Our gallery and interior customers ask for a moving ornament for a table or low plinth.
We want an armillary sphere on a stand: a nest of rings round a ball, turned by hand, with no scale or drive.

1. Volume: 200 a year.
2. At least eight rings, the largest at least 280 mm across, round a ball of at least 60 mm.
3. All rings turn on one axis, which leans 23.5 degrees from upright like a globe's. Each turns a full circle past the others.
4. People will set the rings as a flat disc, a fan or an open globe. A ring must start with less than 1 N at its rim and stay where it is left. Moving one ring must not move the others.
5. It stands in dry rooms and is handled and dusted. Owners will not oil it.
6. With the rings in any position, it fits a space 400 mm square and 750 mm high.
7. Complete mass: 3 kg at most.
8. It must not rock on an uneven top, and must stay upright on an 8 degree slope facing any way.
9. Somebody will lean on the top with 100 N. Somebody dusting will grip the stand just under the sphere and push the ball sideways with 50 N. Nothing may stay bent.
10. The rings and stand are dark, with the ball as the bright centre.
11. The rings must come out whole for refinishing, using ordinary hand tools.
12. Cost to make, finished and assembled: 260 euros at most.
13. A small metalworking shop will make it. It has one welder, and money for simple jigs and formers, but none for moulds, casting patterns or press tools.

---

**What the nest must do**

1. **Nine flat rings at a 13 mm pitch.** The largest ring is 310 mm across and the ball 76 mm. The 117 mm between their radii divides into nine steps of 13 mm: a 9 mm band and a 4 mm gap.

2. **Rings cut from sheet.** Hoops rolled from bar would need nine rolling set-ups. Flat bands in all nine sizes come from one 2.66 mm mild steel sheet by laser. Brass sheet costs several times as much and would have to be darkened, so brass is kept for the ball and knob.

3. **Two half bands and two bosses per ring.** A 5 mm rod cannot pass through 2.66 mm sheet, so each ring is split at the axis and welded to a boss at each pole. One boss design serves all 18 places, 3,600 a year. The band ends are notched to the boss's 9.5 mm belt, so the parts set their own span for the one welder.

4. **A hollow ball.** A solid brass ball at the 60 mm limit would weigh about 0.95 kg and bring the whole to about 3.3 kg. Two spun shells of 0.91 mm brass weigh about 0.14 kg. A hidden strap backs their seam, and a tube through both poles runs on the rod.

**Staying put without dragging the neighbours**

5. **Balance and dry friction, no springs.** Each ring is symmetric about the rod, so its weight does not turn it. The lower bosses stand on one another through PTFE washers, and the bores rest on the dry rod. A turned ring drags those inside it through the washer and their bores hold them back. With friction of 0.08 on PTFE and 0.35 in the bores, drag over hold is (0.08 × 3.1 × cos 23.5°) / (0.35 × 2.6 × sin 23.5°) = 0.63, whatever the weight. Steel washers at 0.35 would make it 2.7, and the inner rings would follow. A spring along the rod would add drag but no hold.

6. **Short bearing lands.** Each boss runs on 3 mm of 5.2 mm bore, and the rest is relieved to 5.8 mm. Welding may then pull it (0.1 + 0.4) / 12.2, or 2.3 degrees, before it binds. A plain 5.2 mm bore would allow 0.9 degrees.

**Holding a leaning axis**

7. **A rod held at both poles.** Held only at its lower end, a 5 mm rod would see 50 N × 158 mm = 7.9 N·m, or 640 MPa. Held at both, it gets 25 N × 118 mm = 2.95 N·m, or 240 MPa, which bright C45 bears.

8. **A half meridian of 12 × 1.5 mm tube.** A full circle would add about 0.18 kg and a second tube in front of the rings. Solid bar would add 0.3 kg. The tube's inner side is 8 mm outside the largest ring. It is S355: with 100 N on the tip of the upper finial, the widest point sees 100 N × 154 mm / 116 mm³ = 133 MPa, and the section at the upper bush hole about 160 MPa.

9. **A rod that can be withdrawn.** It is screwed from below through 6 mm of M5 in the upper bush and slides in the lower one, so it does not pull the poles together. The knob locks against the upper bush. The rod's lower tip stands out 7 mm, to turn and hold it by.

**Standing on three toes**

10. **Three legs, low and wide.** A disc or four feet can rock on an uneven top; three toes cannot. Their centres lie 200 mm out, and the ball's centre is 400 mm up. The meridian bows out over one leg, so only half of its offset counts towards the nearest tipping edge, which leaves 96 mm. If nobody holds the stand, it tips at 24 N × 96 mm / 400 mm = 5.8 N sideways at the ball. Toes 134 mm out under a ball at 480 mm would let it go at about 3.3 N. Each toe also has a hole for a wood screw, far enough out for a screwdriver to pass the rings and meridian.

11. **Riveted and brazed legs.** A cast spider needs a pattern, and welded legs leave beads to dress in tight corners. Instead, each leg's fork fits a tongue under the hub, and its shoulder bears on the hub plate. With 100 N on the knob, the near toe carries about 66 N. Shoulder and rivet alone would see 66 × 180 / 4.4 = 2.7 kN, and the rivet's two sections about 190 MPa, at which they yield. So each fork is also brazed to its tongue, which adds three joints to clean up. The braze sees about 18 MPa in shear, and the tongue's root 66 N × 180 mm / 72 mm³ = 165 MPa.

12. **A turned stem.** It carries the meridian in a brazed saddle and passes an M8 stud through the hub. Its neck is 10 mm thick: 50 N × 188 mm / 98 mm³ = 96 MPa.

**Making**

- Half bands: laser cut.
- Bosses: turned from 9.5 mm bar, which is left as the belt.
- Rings: TIG welded flat on a plate with a jig rod through both bosses. The weld stays on the belt, clear of the running faces.
- Ball: shells spun over a half-round former; strap rolled with an open seam; liner from stock tube. All are silver soldered, and a cross hole in the liner lets the air out.
- Meridian: rolled, with straight ends for the finials, then drilled in one jig.
- Bushes, finials, stem, rod and knob: turned. The stem's flats and saddle are milled.
- Hub and legs: cut from plate, then milled and drilled.
- Finish: steel blackened and waxed after all hot work, with the bosses' bores kept free of wax, the rod zinc plated, the ball's shells and the knob polished and lacquered.

**Bought**

- Ten PTFE washers, 5.3 × 8 × 0.8 mm
- Three 3 mm rivets
- One 4 × 18 mm round-head pin, to locate the meridian on the stem
- One M8 nut and spring washer
- Three 3.5 × 30 mm round-head wood screws for the toes, loose in the box

**Assembly**

1. Weld, dress and blacken the rings; solder and polish the ball.
2. Braze the bushes, finials, stem and pin to the meridian, with a jig rod through both bushes. Set it cold to its span and blacken it.
3. Push each leg onto its tongue, clamp its shoulder to the hub plate, set the rivet and braze the fork. Dress the three joints and blacken the tripod.
4. Lay the meridian, washers, rings and ball in a grooved tray.
5. Push the dry rod through from the lower pole, screw it into the upper bush and lock it with the knob.
6. Stand the stem in the hub, hold its 24 mm flats and tighten the nut. Turn every ring full circle.

**Check against the brief**

1. Volume: not shown. No process needs more than jigs and a former, but 1,800 rings with 7,200 welded joints a year fall to one welder, whose hours must be worked out before release.
2. Rings and ball: met; nine rings, 310 mm and 76 mm.
3. Axis and full turn: met; 23.5 degrees. Bands clear each other by 4 mm, and by about 2.4 mm at their flared ends, less up to 0.8 mm of end play.
4. Starting force: about 0.04 N by estimate, to be tested. Staying put and not dragging others: to be tested. The 0.63 leaves a modest margin.
5. No oil: met, and oil does harm. Handling and dusting: to be tested. At a bore friction of 0.15 the ratio is 1.5 and inner rings follow; they must then be set from the outermost inward, which misses point 4 of the brief. Whether hands and dusting can foul the bores that far is open; if a trial shows it, the washers' drag must be cut or the bores' hold raised until the ratio is below 1.
6. Space: met; 365 × 369 mm swept, 578 mm high.
7. Mass: met; 2.47 kg.
8. No rocking: met. Slope: met by estimate, about 18 degrees in the worst direction, with 96 mm to the tipping edge and the centre of mass about 290 mm up. About 6 N sideways at the ball still tips it if nobody holds it, so the leaflet in the box says to screw the toes down wherever visitors can reach it.
9. Leaning, 100 N: to be tested. The leg joints are the weak spot, with 165 MPa at the tongue's root against a yield of 235 MPa. They depend on the braze, as the rivets alone would yield. Push on the ball, 50 N: met by calculation, with the rod worst at 240 MPa against a yield of at least 340 MPa, even for normalised C45.
10. Look: met; blackened steel, brass ball.
11. Dismantling: met; a spanner and a socket for the stem, fingers for the knob and rod. The tripod stays riveted and brazed.
12. Cost: not costed; material, bought parts, shop hours and finishing must be priced against the 260 euros before release. One sheet for all bands, one boss for 18 places, plain washers for bearings and a plate hub serve it.
13. Shop: met for tooling, with simple jigs and one spinning former; the one welder's hours are open, as under point 1.

design.py (build123d, millimetres) builds the pieces and their assembly, and ends with product, the parts list, where each made piece names the folder of its shop programs. Its other words: bodies: what moves as one, the first standing still; joins: how the copies of a body hold; joints: a tree, each at 0 in the pose drawn; order: each copy with the way it comes from, and how far; show: about six seconds of the product at work; yearly: how many are made in a year; spec: the ratings, loads, sizes and flows of such a product.

FILE: design.py
"""Armillary sphere: nine rings that swivel round a brass ball, in a half-meridian on a tripod."""
from math import cos, radians, sin, sqrt, tan

from build123d import *


CENTRE_Z, TILT = 400, 23.5
JOINT_GAP = 0.1  # for braze and solder
VENT_D = 3  # lets air out of the ball and the meridian while they are brazed

# Rings: two half bands welded to two bosses, largest first
RINGS = range(1, 10)
RING_R, RING_PITCH, BAND_W = 155, 13, 9
BAND_T = 2.66  # 12 gauge sheet
BLEND_L, BLEND_END = 5, 0.8  # the ends of the bands are cut with a flare; the weld beads are left out
BOSS_D, BOSS_INSET, BOSS_EDGE_R = 8, 1.2, 0.5
# Each band end is notched to the boss's belt, which sets the ring's span; the weld runs along the belt only, clear of both faces
BELT_D, BELT_FROM, BELT_TO, BELT_RAMP, BELT_R, NOSE_D = 9.5, 3, 8.5, 1, 1.5, 7.5
BORE, LAND_L, LEAD_IN = 5.2, 3, 0.3  # a boss runs dry on the rod, on a short land in its nose
RELIEF_D = 5.8  # under the weld the bore is relieved, so that a boss may pull 2 degrees without binding
# The rings are balanced, so they spin at a touch and friction keeps each where it stops. Their weight runs down the lower
# bosses through PTFE washers, whose drag on the next ring is less than the hold of that ring's bores while these stay dry.
WASHER_D, WASHER_BORE, BOSS_GAP = 8, 5.3, 0.8  # above the ball the gaps stay open, for welding error and end play
RING_TURN = dict(zip(RINGS, (-15, -14, -16, -15, -16, -11, -19, -16, -8)))

# Ball
BALL_D = 76
SHELL_T = 0.91  # two shells of 20 gauge sheet, their soldered seam polished out
STRAP_W, STRAP_SEAM = 6, 2  # laps the equator from inside
LINER_D = 8  # a tube through both poles

# Meridian, its finials and its pole bushes
MERIDIAN_R, TUBE_D = 169, 12
TUBE_WALL = 1.5
OVERRUN, END_STRAIGHT = 5, 16
BUSH_HOLE, BUSH_VENT_Z = 7, 3.5
SOCKET_D, SOCKET_L = 9.2, 11  # each end is drilled round for its finial
FINIAL_L, FINIAL_TIP_D, FINIAL_NECK_D, FINIAL_CONE_D = 25, 9.5, 5, 11.5
FINIAL_BEAD_D, FINIAL_BEAD_L, FINIAL_BEAD_EDGE = 12.6, 2, 0.3
FINIAL_GROOVE_W, FINIAL_GROOVE_DEPTH = 2, 1.2
FINIAL_PLUG_L = 10
CHAMFER, COVE_R = 0.5, 0.6

# Axis: a plain rod, screwed from below into the upper bush and locked there by the knob; it slides in the lower bush
ROD_D, ROD_TIP, ROD_TIP_R = 5, 7, 1.5
ROD_PITCH, ROD_CHAMFER, BUSH_THREAD = 0.8, 0.7, 6  # M5
KNOB_D, KNOB_NECK_D, KNOB_Z = 12.5, 7, 6.5
KNOB_GRIP, KNOB_THREAD, KNOB_HOLE = 7.5, 9, 10.3  # M5

# Stem: radius, height and corner radius of its outline
STEM_H = 70
SADDLE = 2  # the meridian is brazed into a saddle of this depth
STEM_OUTLINE = {
    "seat": (14.5, 0, 0), "foot": (14.5, 9.5, 2.5), "cove": (9.5, 13, 1.8), "bead": (14.5, 16.5, 1.2), "waist": (8, 21, 1.8),
    "bulb": (15.5, 31, 12), "shoulder": (5, 52, 20), "neck": (5, 64, 5), "collar": (7, 67.5, 1), "top": (7, STEM_H + SADDLE, 0),
}
FLATS_AF, FLATS_Z, FLATS_H, FLATS_TURN = 24, 1.5, 10, 45  # a 24 mm spanner holds the foot while the nut is tightened
PIN_D, PIN_L, PIN_HEAD_D, PIN_HEAD_H = 4, 18, 7, 2.4  # DIN 660, left unset: it locates the meridian and is brazed in
PIN_HOLE_L = 7
STUD_D, STUD_PITCH, STUD_L, STUD_CHAMFER = 8, 1.25, 16, 0.8  # M8
LOCK_D, LOCK_BORE, LOCK_T, NUT_AF, NUT_H = 16, 8.4, 0.5, 13, 6.8  # DIN 137 and ISO 4032 M8

# Hub and legs
LEG_ANGLES = (0, 120, 240)
HUB_R, HUB_T, HUB_CORNER_W, HUB_CORNER_R, HUB_EDGE_R = 25, 6, 12, 2, 1.5
HUB_HOLE = 8.2  # centres the stem
FORK_W, FORK_L, FORK_PLAY, FORK_END_GAP = 4, 12, 0.1, 0.2
RIVET_D, RIVET_HEAD_D, RIVET_HEAD_H, RIVET_HOLE, RIVET_DROP = 3, 5.25, 1.8, 3.1, 6.5
LEG_W, LEG_D = 9.53, 10.5
SWEEP_R, SWEEP_ANGLE, KNEE_R, FOOT_SLOPE, FOOT_L = 50, 60, 90, 16, 70
TOE_X, TOE_Z, TOE_R, HEEL, HEEL_R = 200, 9.5, 10, 6.5, 2
SCREW_HOLE, SCREW_HEAD, SCREW_SEAT = 4, 7.5, 18  # a 3.5 mm round-head wood screw can hold each toe down

# Sizes that follow from these
BOSS_L = RING_PITCH - BOSS_GAP
STACK_OUT = RING_R - BAND_W - BOSS_INSET + BOSS_L
LINER_END = STACK_OUT - len(RINGS) * RING_PITCH
TUBE_IN, TUBE_OUT = MERIDIAN_R - TUBE_D / 2, MERIDIAN_R + TUBE_D / 2
BUSH_SEAT = TUBE_IN - JOINT_GAP / 2
BUSH_SPIGOT = TUBE_OUT - BUSH_SEAT
BUSH_COLLAR = BUSH_SEAT - STACK_OUT - BOSS_GAP
ROD_L = 2 * TUBE_OUT + ROD_TIP + KNOB_GRIP
ROD_THREAD = KNOB_GRIP + BUSH_THREAD + 4 * ROD_PITCH
SHELL_R = BALL_D / 2 - SHELL_T
STRAP_R = sqrt(SHELL_R**2 - (STRAP_W / 2) ** 2) - JOINT_GAP / 4
HUB_Z = CENTRE_Z - TUBE_OUT - STEM_H
LEG_X, LEG_TOP = HUB_R - LEG_D / 2, HUB_Z - HUB_T
SPIGOT_R, PLUG_R = (BUSH_HOLE - JOINT_GAP) / 2, (SOCKET_D - JOINT_GAP) / 2
PIN_HOLE, SADDLE_R = PIN_D + JOINT_GAP, (TUBE_D + JOINT_GAP) / 2
TONGUE_W, TONGUE_L = FORK_W - FORK_PLAY, FORK_L - FORK_END_GAP
STUD_THREAD = STUD_L - HUB_T / 2


def polar(length, angle):
    return Vector(length * cos(radians(angle)), length * sin(radians(angle)))


def boss_start(ring):
    """Distance from the ball's centre to the inner end of a ring's boss."""
    return STACK_OUT - ring * RING_PITCH + BOSS_GAP


def half_section(corners):
    """Section of a turned piece, from (radius, height, corner radius) rows."""
    with BuildSketch() as section:
        with BuildLine():
            FilletPolyline([c[:2] for c in corners], radius=[c[2] for c in corners], close=True)
        make_face()
    return section.sketch


def boss_section():
    """From its heel, which faces the ball, over the belt to its nose."""
    return half_section([
        (0, 0, 0), (BOSS_D / 2, 0, BOSS_EDGE_R), (BOSS_D / 2, BELT_FROM - BELT_RAMP, COVE_R), (BELT_D / 2, BELT_FROM, BELT_R),
        (BELT_D / 2, BELT_TO, BELT_R), (NOSE_D / 2, BOSS_L, BOSS_EDGE_R), (0, BOSS_L, 0)])


def make_band(ring):
    """Half a ring, lying flat with the axis along y. Its ends widen, and are notched to fit the bosses."""
    low = boss_start(ring)
    inner, side, notch = low + BOSS_INSET, NOSE_D / 2, Pos(0, low) * boss_section()
    with BuildPart() as band:
        with BuildSketch():
            with BuildLine():
                ends = (side, low + BLEND_END), (side, low + BOSS_L - BLEND_END)
                for r, end in zip((inner, inner + BAND_W), ends):
                    x = side + BLEND_L
                    edge = ThreePointArc((x, -sqrt(r**2 - x**2)), (r, 0), (x, sqrt(r**2 - x**2)))
                    TangentArc(edge @ 1, end, tangent=edge % 1)
                    TangentArc(edge @ 0, (end[0], -end[1]), tangent=-(edge % 0))
                mirror(Line(*ends), Plane.XZ)
            make_face()
            add([notch, notch.mirror(Plane.XZ)], mode=Mode.SUBTRACT)
        extrude(amount=BAND_T / 2, both=True)
    return band.part


def make_boss():
    with BuildPart() as boss:
        with BuildSketch(Plane.XZ):
            add(boss_section())
        revolve()
        with Locations((0, 0, BOSS_L)):
            CounterSinkHole(BORE / 2, BORE / 2 + LEAD_IN, counter_sink_angle=90)
        with Locations(Plane.XY.reverse()):
            Hole(RELIEF_D / 2, BOSS_L - LAND_L)
    return boss.part


def make_ball_shell():
    with BuildPart() as shell:
        with BuildSketch(Plane.XZ):
            Circle(BALL_D / 2)
            Circle(SHELL_R, mode=Mode.SUBTRACT)
            Rectangle(BALL_D, BALL_D, align=Align.MIN, mode=Mode.INTERSECT)
        revolve()
        Hole((LINER_D + JOINT_GAP) / 2)
    return shell.part


def make_ball_strap():
    with BuildPart() as strap:
        with BuildSketch():
            Circle(STRAP_R)
            Circle(STRAP_R - SHELL_T, mode=Mode.SUBTRACT)
            Rectangle(BALL_D, STRAP_SEAM, align=(Align.MIN, Align.CENTER), mode=Mode.SUBTRACT)
        extrude(amount=STRAP_W / 2, both=True)
    return strap.part


def make_ball_liner():
    with BuildPart() as liner:
        with BuildSketch():
            Circle(LINER_D / 2)
        extrude(amount=LINER_END, both=True)
        with Locations(Pos(0, 0, LINER_END), Rot(180, 0, 0) * Pos(0, 0, LINER_END)):
            CounterSinkHole(BORE / 2, BORE / 2 + LEAD_IN, counter_sink_angle=90)
        Cylinder(VENT_D / 2, LINER_D, rotation=(90, 0, 0), mode=Mode.SUBTRACT)
    return liner.part


def tube_end(pole):
    """Plane on the meridian's upper (1) or lower (-1) end, z pointing out of the tube."""
    way = Vector(-cos(radians(OVERRUN)), 0, -pole * sin(radians(OVERRUN)))
    tangent_point = Vector(-sin(radians(OVERRUN)), 0, pole * cos(radians(OVERRUN))) * MERIDIAN_R
    return Plane(tangent_point + way * END_STRAIGHT, x_dir=(0, 1, 0), z_dir=way)


# Holes across the meridian, by their angle about y from the upper pole: two bushes and the stem's pin
TUBE_HOLES = {0: BUSH_HOLE, 180: BUSH_HOLE, 180 - TILT: PIN_HOLE}


def make_meridian():
    """About the ball's centre, with the axis along z."""
    with BuildPart() as meridian:
        with BuildLine():
            top, bottom = tube_end(1), tube_end(-1)
            a, b = (end.origin - end.z_dir * END_STRAIGHT for end in (top, bottom))
            Line(top.origin, a)
            ThreePointArc(a, (MERIDIAN_R, 0, 0), b)
            Line(b, bottom.origin)
        with BuildSketch(top):
            Circle(TUBE_D / 2)
            Circle(TUBE_D / 2 - TUBE_WALL, mode=Mode.SUBTRACT)
        sweep()
        for angle, d in TUBE_HOLES.items():
            with Locations(Rot(0, angle, 0) * Pos(0, 0, MERIDIAN_R)):
                Cylinder(d / 2, 2 * TUBE_D, mode=Mode.SUBTRACT)
        with Locations(top, bottom):
            Hole(SOCKET_D / 2, SOCKET_L)
    return meridian.part


def make_finial():
    bead_r = FINIAL_BEAD_D / 2
    neck_z = FINIAL_L - FINIAL_TIP_D / 2 + 1
    with BuildPart() as finial:
        with BuildSketch(Plane.XZ) as section:
            add(half_section([
                (0, -FINIAL_PLUG_L, 0), (PLUG_R - CHAMFER, -FINIAL_PLUG_L, 0), (PLUG_R, CHAMFER - FINIAL_PLUG_L, 0), (PLUG_R, 0, 0),
                (bead_r, 0, FINIAL_BEAD_EDGE), (bead_r, FINIAL_BEAD_L, COVE_R),
                (bead_r - FINIAL_GROOVE_DEPTH, FINIAL_BEAD_L + FINIAL_GROOVE_W / 2, COVE_R),
                (FINIAL_CONE_D / 2, FINIAL_BEAD_L + FINIAL_GROOVE_W, COVE_R), (FINIAL_NECK_D / 2, neck_z, 0), (0, neck_z, 0)]))
            with Locations((0, FINIAL_L)):
                Circle(FINIAL_TIP_D / 2)
            split(bisect_by=Plane.YZ)
            fillet([v for v in section.vertices() if v.X > 1 and v.Y > FINIAL_L / 2], COVE_R)
        revolve()
    return finial.part


def make_bush(thread_l):
    """Its shoulder lies on the inside of the meridian, at z = 0; its vented spigot ends level with the outside."""
    with BuildPart() as bush:
        with BuildSketch():
            Circle(BOSS_D / 2)
        extrude(amount=-BUSH_COLLAR)
        with BuildSketch():
            Circle(SPIGOT_R)
        extrude(amount=BUSH_SPIGOT)
        rims = bush.edges().filter_by(GeomType.CIRCLE).group_by(Axis.Z)
        fillet(rims[0] + rims[-1], BOSS_EDGE_R)
        Hole(ROD_D / 2)
        with Locations(Plane.XY.offset(-BUSH_COLLAR).reverse()):
            CounterSinkHole(BORE / 2, BORE / 2 + LEAD_IN, BUSH_COLLAR + BUSH_SPIGOT - thread_l, counter_sink_angle=90)
        with Locations((0, 0, BUSH_VENT_Z)):
            Cylinder(VENT_D / 2, BOSS_D, rotation=(90, 0, 0), mode=Mode.SUBTRACT)
    return bush.part


def make_upper_bush():
    return make_bush(BUSH_THREAD)


def make_lower_bush():
    return make_bush(0)


def make_rod():
    with BuildPart() as rod:
        with BuildSketch():
            Circle(ROD_D / 2)
        extrude(amount=ROD_L)
        fillet(rod.edges().sort_by(Axis.Z)[0], ROD_TIP_R)
        chamfer(rod.edges().sort_by(Axis.Z)[-1], ROD_CHAMFER)
    return rod.part


def make_thrust_washer():
    with BuildPart() as washer:
        with BuildSketch():
            Circle(WASHER_D / 2)
            Circle(WASHER_BORE / 2, mode=Mode.SUBTRACT)
        extrude(amount=BOSS_GAP)
    return washer.part


def make_knob():
    with BuildPart() as knob:
        with BuildSketch(Plane.XZ) as section:
            with Locations((0, KNOB_Z)):
                Circle(KNOB_D / 2)
            Rectangle(KNOB_NECK_D, KNOB_Z, align=(Align.CENTER, Align.MIN))
            split(bisect_by=Plane.YZ)
            fillet([v for v in section.vertices() if v.X > 1 and 0 < v.Y < KNOB_Z / 2], COVE_R)
        revolve()
        with Locations(Plane.XY.reverse()):
            Hole(ROD_D / 2, KNOB_THREAD)
            Hole((ROD_D - ROD_PITCH) / 2, KNOB_HOLE)
    return knob.part


def make_stem():
    top, stud_r = STEM_H + SADDLE, STUD_D / 2
    stud = [(0, -STUD_L, 0), (stud_r - STUD_CHAMFER, -STUD_L, 0), (stud_r, STUD_CHAMFER - STUD_L, 0), (stud_r, 0, 0)]
    with BuildPart() as stem:
        with BuildSketch(Plane.XZ):
            add(half_section([*stud, *STEM_OUTLINE.values(), (0, top, 0)]))
        revolve()
        with BuildSketch(Plane.XY.offset(FLATS_Z)):
            Circle(FLATS_AF)
            Rectangle(FLATS_AF, 2 * FLATS_AF, rotation=FLATS_TURN, mode=Mode.SUBTRACT)
        extrude(amount=FLATS_H, mode=Mode.SUBTRACT)
        with Locations((0, 0, STEM_H + TUBE_D / 2)):
            Cylinder(SADDLE_R, 2 * TUBE_D, rotation=(0, 90, 0), mode=Mode.SUBTRACT)
        with Locations((0, 0, top)):
            Hole(PIN_HOLE / 2, SADDLE + PIN_HOLE_L)
    return stem.part


def make_stem_pin():
    with BuildPart() as pin:
        with BuildSketch(Plane.XZ):
            with BuildLine():
                Polyline((0, PIN_HEAD_H), (0, -PIN_L), (PIN_D / 2, -PIN_L), (PIN_D / 2, 0), (PIN_HEAD_D / 2, 0))
                TangentArc((0, PIN_HEAD_H), (PIN_HEAD_D / 2, 0), tangent=(1, 0))
            make_face()
        revolve()
    return pin.part


def hub_outline():
    with BuildSketch() as plate:
        Polygon([Vector(HUB_R, side * HUB_CORNER_W / 2).rotate(Axis.Z, a) for a in LEG_ANGLES for side in (-1, 1)], align=None)
        fillet(plate.vertices(), HUB_CORNER_R)
    return plate.sketch


def make_hub():
    """Its top is z = 0; a tongue hangs under each corner."""
    with BuildPart() as hub:
        extrude(hub_outline(), amount=-HUB_T)
        fillet(hub.edges().group_by(Axis.Z)[-1], HUB_EDGE_R)
        with BuildSketch(Plane.XY.offset(-HUB_T)):
            with PolarLocations(LEG_X, len(LEG_ANGLES)):
                Rectangle(LEG_D, TONGUE_W)
        extrude(amount=-TONGUE_L)
        Hole(HUB_HOLE / 2)
        with Locations([Rot(0, 0, a) * Pos(LEG_X, 0, -HUB_T - RIVET_DROP) * Rot(90, 0, 0) for a in LEG_ANGLES]):
            Cylinder(RIVET_HOLE / 2, LEG_W, mode=Mode.SUBTRACT)
    return hub.part


def leg_outline():
    """x runs out from the stand's centre line, y up from the floor."""
    toe = Vector(TOE_X, TOE_Z)
    ankle = toe + polar(TOE_R - LEG_D / 2, 90 - FOOT_SLOPE)
    knee = ankle + polar(FOOT_L, 180 - FOOT_SLOPE)
    hip = (LEG_X, knee.Y + (knee.X - LEG_X) / tan(radians(SWEEP_ANGLE)))
    with BuildSketch() as side:
        with Locations(toe):
            Circle(TOE_R)
        with Locations((TOE_X - HEEL, 0)):
            Rectangle(2 * TOE_R, 2 * TOE_R, align=Align.MIN, mode=Mode.INTERSECT)
        with BuildLine():
            FilletPolyline((LEG_X, LEG_TOP), hip, knee, ankle, radius=(SWEEP_R, KNEE_R))
        trace(line_width=LEG_D)
        fillet([v for v in side.vertices() if abs(v.X - TOE_X + HEEL) < 0.01], HEEL_R)
    return side.sketch


def make_leg():
    with BuildPart() as leg:
        extrude(leg_outline(), amount=LEG_W / 2, both=True)
        with Locations((LEG_X, LEG_TOP)):
            Box(2 * LEG_D, 2 * FORK_L, FORK_W, mode=Mode.SUBTRACT)
        with Locations((LEG_X, LEG_TOP - RIVET_DROP)):
            Hole(RIVET_HOLE / 2)
        with Locations((TOE_X, TOE_Z)):
            Cylinder(SCREW_HOLE / 2, 4 * TOE_R, rotation=(90, 0, 0), mode=Mode.SUBTRACT)
        with Locations((TOE_X, SCREW_SEAT + TOE_R)):
            Cylinder(SCREW_HEAD / 2, 2 * TOE_R, rotation=(90, 0, 0), mode=Mode.SUBTRACT)
    return leg.part


def make_rivet():
    with BuildPart() as rivet:
        with BuildSketch(Plane.XZ):
            with BuildLine():
                r, head_r = RIVET_D / 2, RIVET_HEAD_D / 2
                Polyline((head_r, -LEG_W), (r, -LEG_W), (r, 0), (head_r, 0))
                TangentArc((0, RIVET_HEAD_H), (head_r, 0), tangent=(1, 0))
                TangentArc((0, -LEG_W - RIVET_HEAD_H), (head_r, -LEG_W), tangent=(1, 0))
                Line((0, RIVET_HEAD_H), (0, -LEG_W - RIVET_HEAD_H))
            make_face()
        revolve()
    return rivet.part


def make_lock_washer():
    with BuildPart() as washer:
        with BuildSketch():
            Circle(LOCK_D / 2)
            Circle(LOCK_BORE / 2, mode=Mode.SUBTRACT)
        extrude(amount=LOCK_T)
    return washer.part


def make_nut():
    with BuildPart() as nut:
        with BuildSketch():
            RegularPolygon(NUT_AF / 2, 6, major_radius=False)
            Circle(STUD_D / 2, mode=Mode.SUBTRACT)
        extrude(amount=NUT_H)
    return nut.part


GLOBE = Pos(0, 0, CENTRE_Z) * Rot(0, TILT, 0)
POLES = (Rot(0, 0, 0), Rot(180, 0, 0))
BUSH_PLACE = Pos(0, 0, BUSH_SEAT) * Rot(0, 0, 90)  # its vent opens along the tube
LEGS = [Rot(0, 0, angle) * Rot(90, 0, 0) for angle in LEG_ANGLES]
# Thrust washers, upward: under each ring's lower boss, and under the ball
WASHER_Z = [-STACK_OUT - BOSS_GAP + n * RING_PITCH for n in range(len(RINGS) + 1)]


def halves(ring):
    band = make_band(ring)
    return [GLOBE * Rot(0, 0, RING_TURN[ring] + side) * Rot(90, 0, 0) * band for side in (0, 180)]


if __name__ == "__main__":
    boss, shell, finial, leg, rivet = make_boss(), make_ball_shell(), make_finial(), make_leg(), make_rivet()
    thrust = make_thrust_washer()
    assembly = Compound(children=[
        Pos(0, 0, HUB_Z) * make_hub(),  # Hub-1
        *[place * leg for place in LEGS],  # Leg
        *[place * Pos(LEG_X, LEG_TOP - RIVET_DROP, LEG_W / 2) * rivet for place in LEGS],  # Rivet
        Pos(0, 0, HUB_Z) * make_stem(),  # Stem-1
        Pos(0, 0, LEG_TOP - LOCK_T) * make_lock_washer(),  # Lock washer-1
        Pos(0, 0, LEG_TOP - LOCK_T - NUT_H) * make_nut(),  # Nut-1
        Pos(0, 0, CENTRE_Z - BUSH_SEAT) * make_stem_pin(),  # Stem pin-1
        GLOBE * make_meridian(),  # Meridian-1
        *[GLOBE * tube_end(pole).location * finial for pole in (1, -1)],  # Finial
        GLOBE * POLES[0] * BUSH_PLACE * make_upper_bush(),  # Upper bush-1
        GLOBE * POLES[1] * BUSH_PLACE * make_lower_bush(),  # Lower bush-1
        GLOBE * Pos(0, 0, -TUBE_OUT - ROD_TIP) * make_rod(),  # Rod-1
        GLOBE * Pos(0, 0, TUBE_OUT) * make_knob(),  # Knob-1
        *[GLOBE * Pos(0, 0, z) * thrust for z in WASHER_Z],  # Thrust washer
        *[GLOBE * pole * shell for pole in POLES],  # Ball shell
        GLOBE * make_ball_strap(),  # Ball strap-1
        GLOBE * make_ball_liner(),  # Ball liner-1
        *[GLOBE * pole * Pos(0, 0, boss_start(ring)) * boss for ring in RINGS for pole in POLES],  # Boss
        *halves(1),  # Band 1
        *halves(2),  # Band 2
        *halves(3),  # Band 3
        *halves(4),  # Band 4
        *halves(5),  # Band 5
        *halves(6),  # Band 6
        *halves(7),  # Band 7
        *halves(8),  # Band 8
        *halves(9),  # Band 9
    ])


def way(x, y, z, turn=0):
    """A direction in the tilted frame of the globe, turned about its axis."""
    return list(Vector(x, y, z).rotate(Axis.Z, turn).rotate(Axis.Y, TILT))


PATINA = "#40362a blackened steel"


def steel(folder, grade="mild steel S235"):
    return {"folder": folder, "material": grade, "finish": PATINA}


def brass(folder, grade="brass C260"):
    return {"folder": folder, "material": grade, "finish": "brass"}


def bosses(ring):
    return [f"Boss-{2 * ring - 1}", f"Boss-{2 * ring}"]


def bands(ring):
    return [f"Band {ring}-1", f"Band {ring}-2"]


def washer(n):
    return f"Thrust washer-{n}"


def put(copy, direction, travel):
    return {"put": [copy], "from": list(direction), "travel": travel}


UP, DOWN, CENTRE = way(0, 0, 1), way(0, 0, -1), [0, 0, CENTRE_Z]
BALL = ["Ball liner-1", "Ball shell-1", "Ball shell-2", "Ball strap-1"]


def on_axis(distance):
    return list(Vector(CENTRE) + Vector(UP) * distance)

def thread(male, d, pitch, start, end):
    return {"male": male, "d": d, "pitch": pitch, "from": [0, 0, start], "to": [0, 0, end]}


product = {
    "name": "Armillary sphere on a tripod",
    "yearly": 200,

    "pieces": {
        "Hub": steel("hub"), "Leg": steel("leg"), "Meridian": steel("meridian", "structural steel S355"),
        "Finial": steel("finial"), "Lower bush": steel("lower_bush"), "Boss": steel("boss"),
        **{f"Band {ring}": steel(f"band_{ring}") for ring in RINGS},
        "Stem": {**steel("stem", "structural steel S355"), "threads": [thread(True, STUD_D, STUD_PITCH, -STUD_L, STUD_THREAD - STUD_L)]},
        "Upper bush": {**steel("upper_bush"), "threads": [thread(False, ROD_D, ROD_PITCH, BUSH_SPIGOT - BUSH_THREAD, BUSH_SPIGOT)]},
        "Rod": {"folder": "rod", "material": "steel C45", "finish": "zinc steel",
                "threads": [thread(True, ROD_D, ROD_PITCH, ROD_L, ROD_L - ROD_THREAD)]},
        "Knob": {**brass("knob", "brass C360"), "threads": [thread(False, ROD_D, ROD_PITCH, 0, KNOB_THREAD)]},
        "Ball shell": brass("ball_shell"), "Ball strap": brass("ball_strap"), "Ball liner": brass("ball_liner"),
        "Thrust washer": {"bought": f"PTFE washer {WASHER_BORE} x {WASHER_D} x {BOSS_GAP}", "material": "PTFE", "finish": "black plastic"},
        "Rivet": {"bought": f"RIVET {RIVET_D}x{LEG_W}", "finish": PATINA},  # DIN 660 3 x 14, drawn as set
        "Stem pin": {"bought": f"DIN 660 round head {PIN_D} x {PIN_L}", "material": "cold-heading steel C10C", "finish": PATINA},
        "Nut": {"bought": "ISO4032 M8", "finish": "blackened steel"},
        "Lock washer": {"bought": "DIN137 M8", "finish": "blackened steel"},
    },
    "bodies": {"stand": ["Hub-1"], "ball": BALL, **{f"ring {ring}": bosses(ring) + bands(ring) for ring in RINGS}},
    "joins": [
        *[[band, boss, "weld"] for ring in RINGS for band in bands(ring) for boss in bosses(ring)],  # TIG, lying on a flat plate, with a jig rod through both bosses
        # The bushes are brazed in line on a jig rod, and the meridian is then set cold to its span
        *[[part, "Meridian-1", "solder"] for part in ("Stem-1", "Stem pin-1", "Finial-1", "Finial-2", "Upper bush-1", "Lower bush-1")],  # torch braze
        ["Stem pin-1", "Stem-1", "solder"],  # torch braze
        *[[f"Leg-{n}", "Hub-1", "solder"] for n in range(1, len(LEG_ANGLES) + 1)],  # torch braze, once riveted
        *[[f"Ball shell-{n}", part, "solder"] for n in (1, 2) for part in ("Ball strap-1", "Ball liner-1")],  # silver solder
    ],
    "joints": [{"name": body, "type": "hinge", "on": "stand", "moves": body, "at": CENTRE, "axis": UP}
               for body in (*(f"ring {ring}" for ring in RINGS), "ball")],
    "order": [
        {"put": ["Hub-1"]},
        # Each leg is riveted with its shoulder clamped against the plate; its fork is then brazed to the tongue
        *[step for n, angle in enumerate(LEG_ANGLES, 1)
          for step in (put(f"Leg-{n}", (0, 0, -1), 20), put(f"Rivet-{n}", polar(1, angle - 90), 20))],
        {"group": "ball", "steps": [
            {"put": ["Ball shell-2"]}, put("Ball strap-1", UP, 10), put("Ball shell-1", UP, 10), put("Ball liner-1", UP, 90)]},
        *[{"group": f"ring {ring}", "steps": [
            {"put": [bands(ring)[0]]}, {"put": bosses(ring), "from": way(-1, 0, 0, RING_TURN[ring]), "travel": 20},
            put(bands(ring)[1], way(-1, 0, 0, RING_TURN[ring]), 20)]} for ring in RINGS],
        {"group": "globe", "steps": [
            {"put": ["Meridian-1"]}, put("Upper bush-1", DOWN, 20), put("Lower bush-1", UP, 20),
            *[put(f"Finial-{n}", way(*tube_end(pole).z_dir), 20) for n, pole in ((1, 1), (2, -1))],
            put("Stem-1", (0, 0, -1), 20), put("Stem pin-1", (0, 0, 1), 25),
            # Meridian, rings and ball lie flat in a tray, whose groove keeps bushes, bosses and washers in line
            *[step for ring in RINGS
              for step in (put(washer(ring), way(0, -1, 0), 20), put(f"@ring {ring}", way(0, -1, 0, RING_TURN[ring]), 60))],
            put(washer(len(WASHER_Z)), way(0, -1, 0), 20), put("@ball", way(0, -1, 0, RING_TURN[RINGS[-1]]), 90),
            put("Rod-1", DOWN, ROD_L + 10), put("Knob-1", UP, 15)]},  # the rod is turned, then held, by its bare tip
        put("@globe", (0, 0, 1), 30), put("Lock washer-1", (0, 0, -1), 20), put("Nut-1", (0, 0, -1), 20),
    ],
    "show": [
        {"move": {f"ring {ring}": 20 * ring for ring in RINGS}, "seconds": 2},
        {"move": {f"ring {ring}": 180 + 40 * ring for ring in RINGS}, "seconds": 2.5},
        {"move": {f"ring {ring}": 360 for ring in RINGS}, "seconds": 2},
    ],
    "spec": {"size": [365, None, 578], "grams": 2470, "loads": [  # a hand leaning on the top; a knock on the ball
        {"on": "Meridian-1", "newtons": 100, "way": [0, 0, -1], "at": on_axis(TUBE_OUT)},
        {"on": "Ball liner-1", "newtons": 50, "way": [0, 1, 0], "at": CENTRE}]},
}
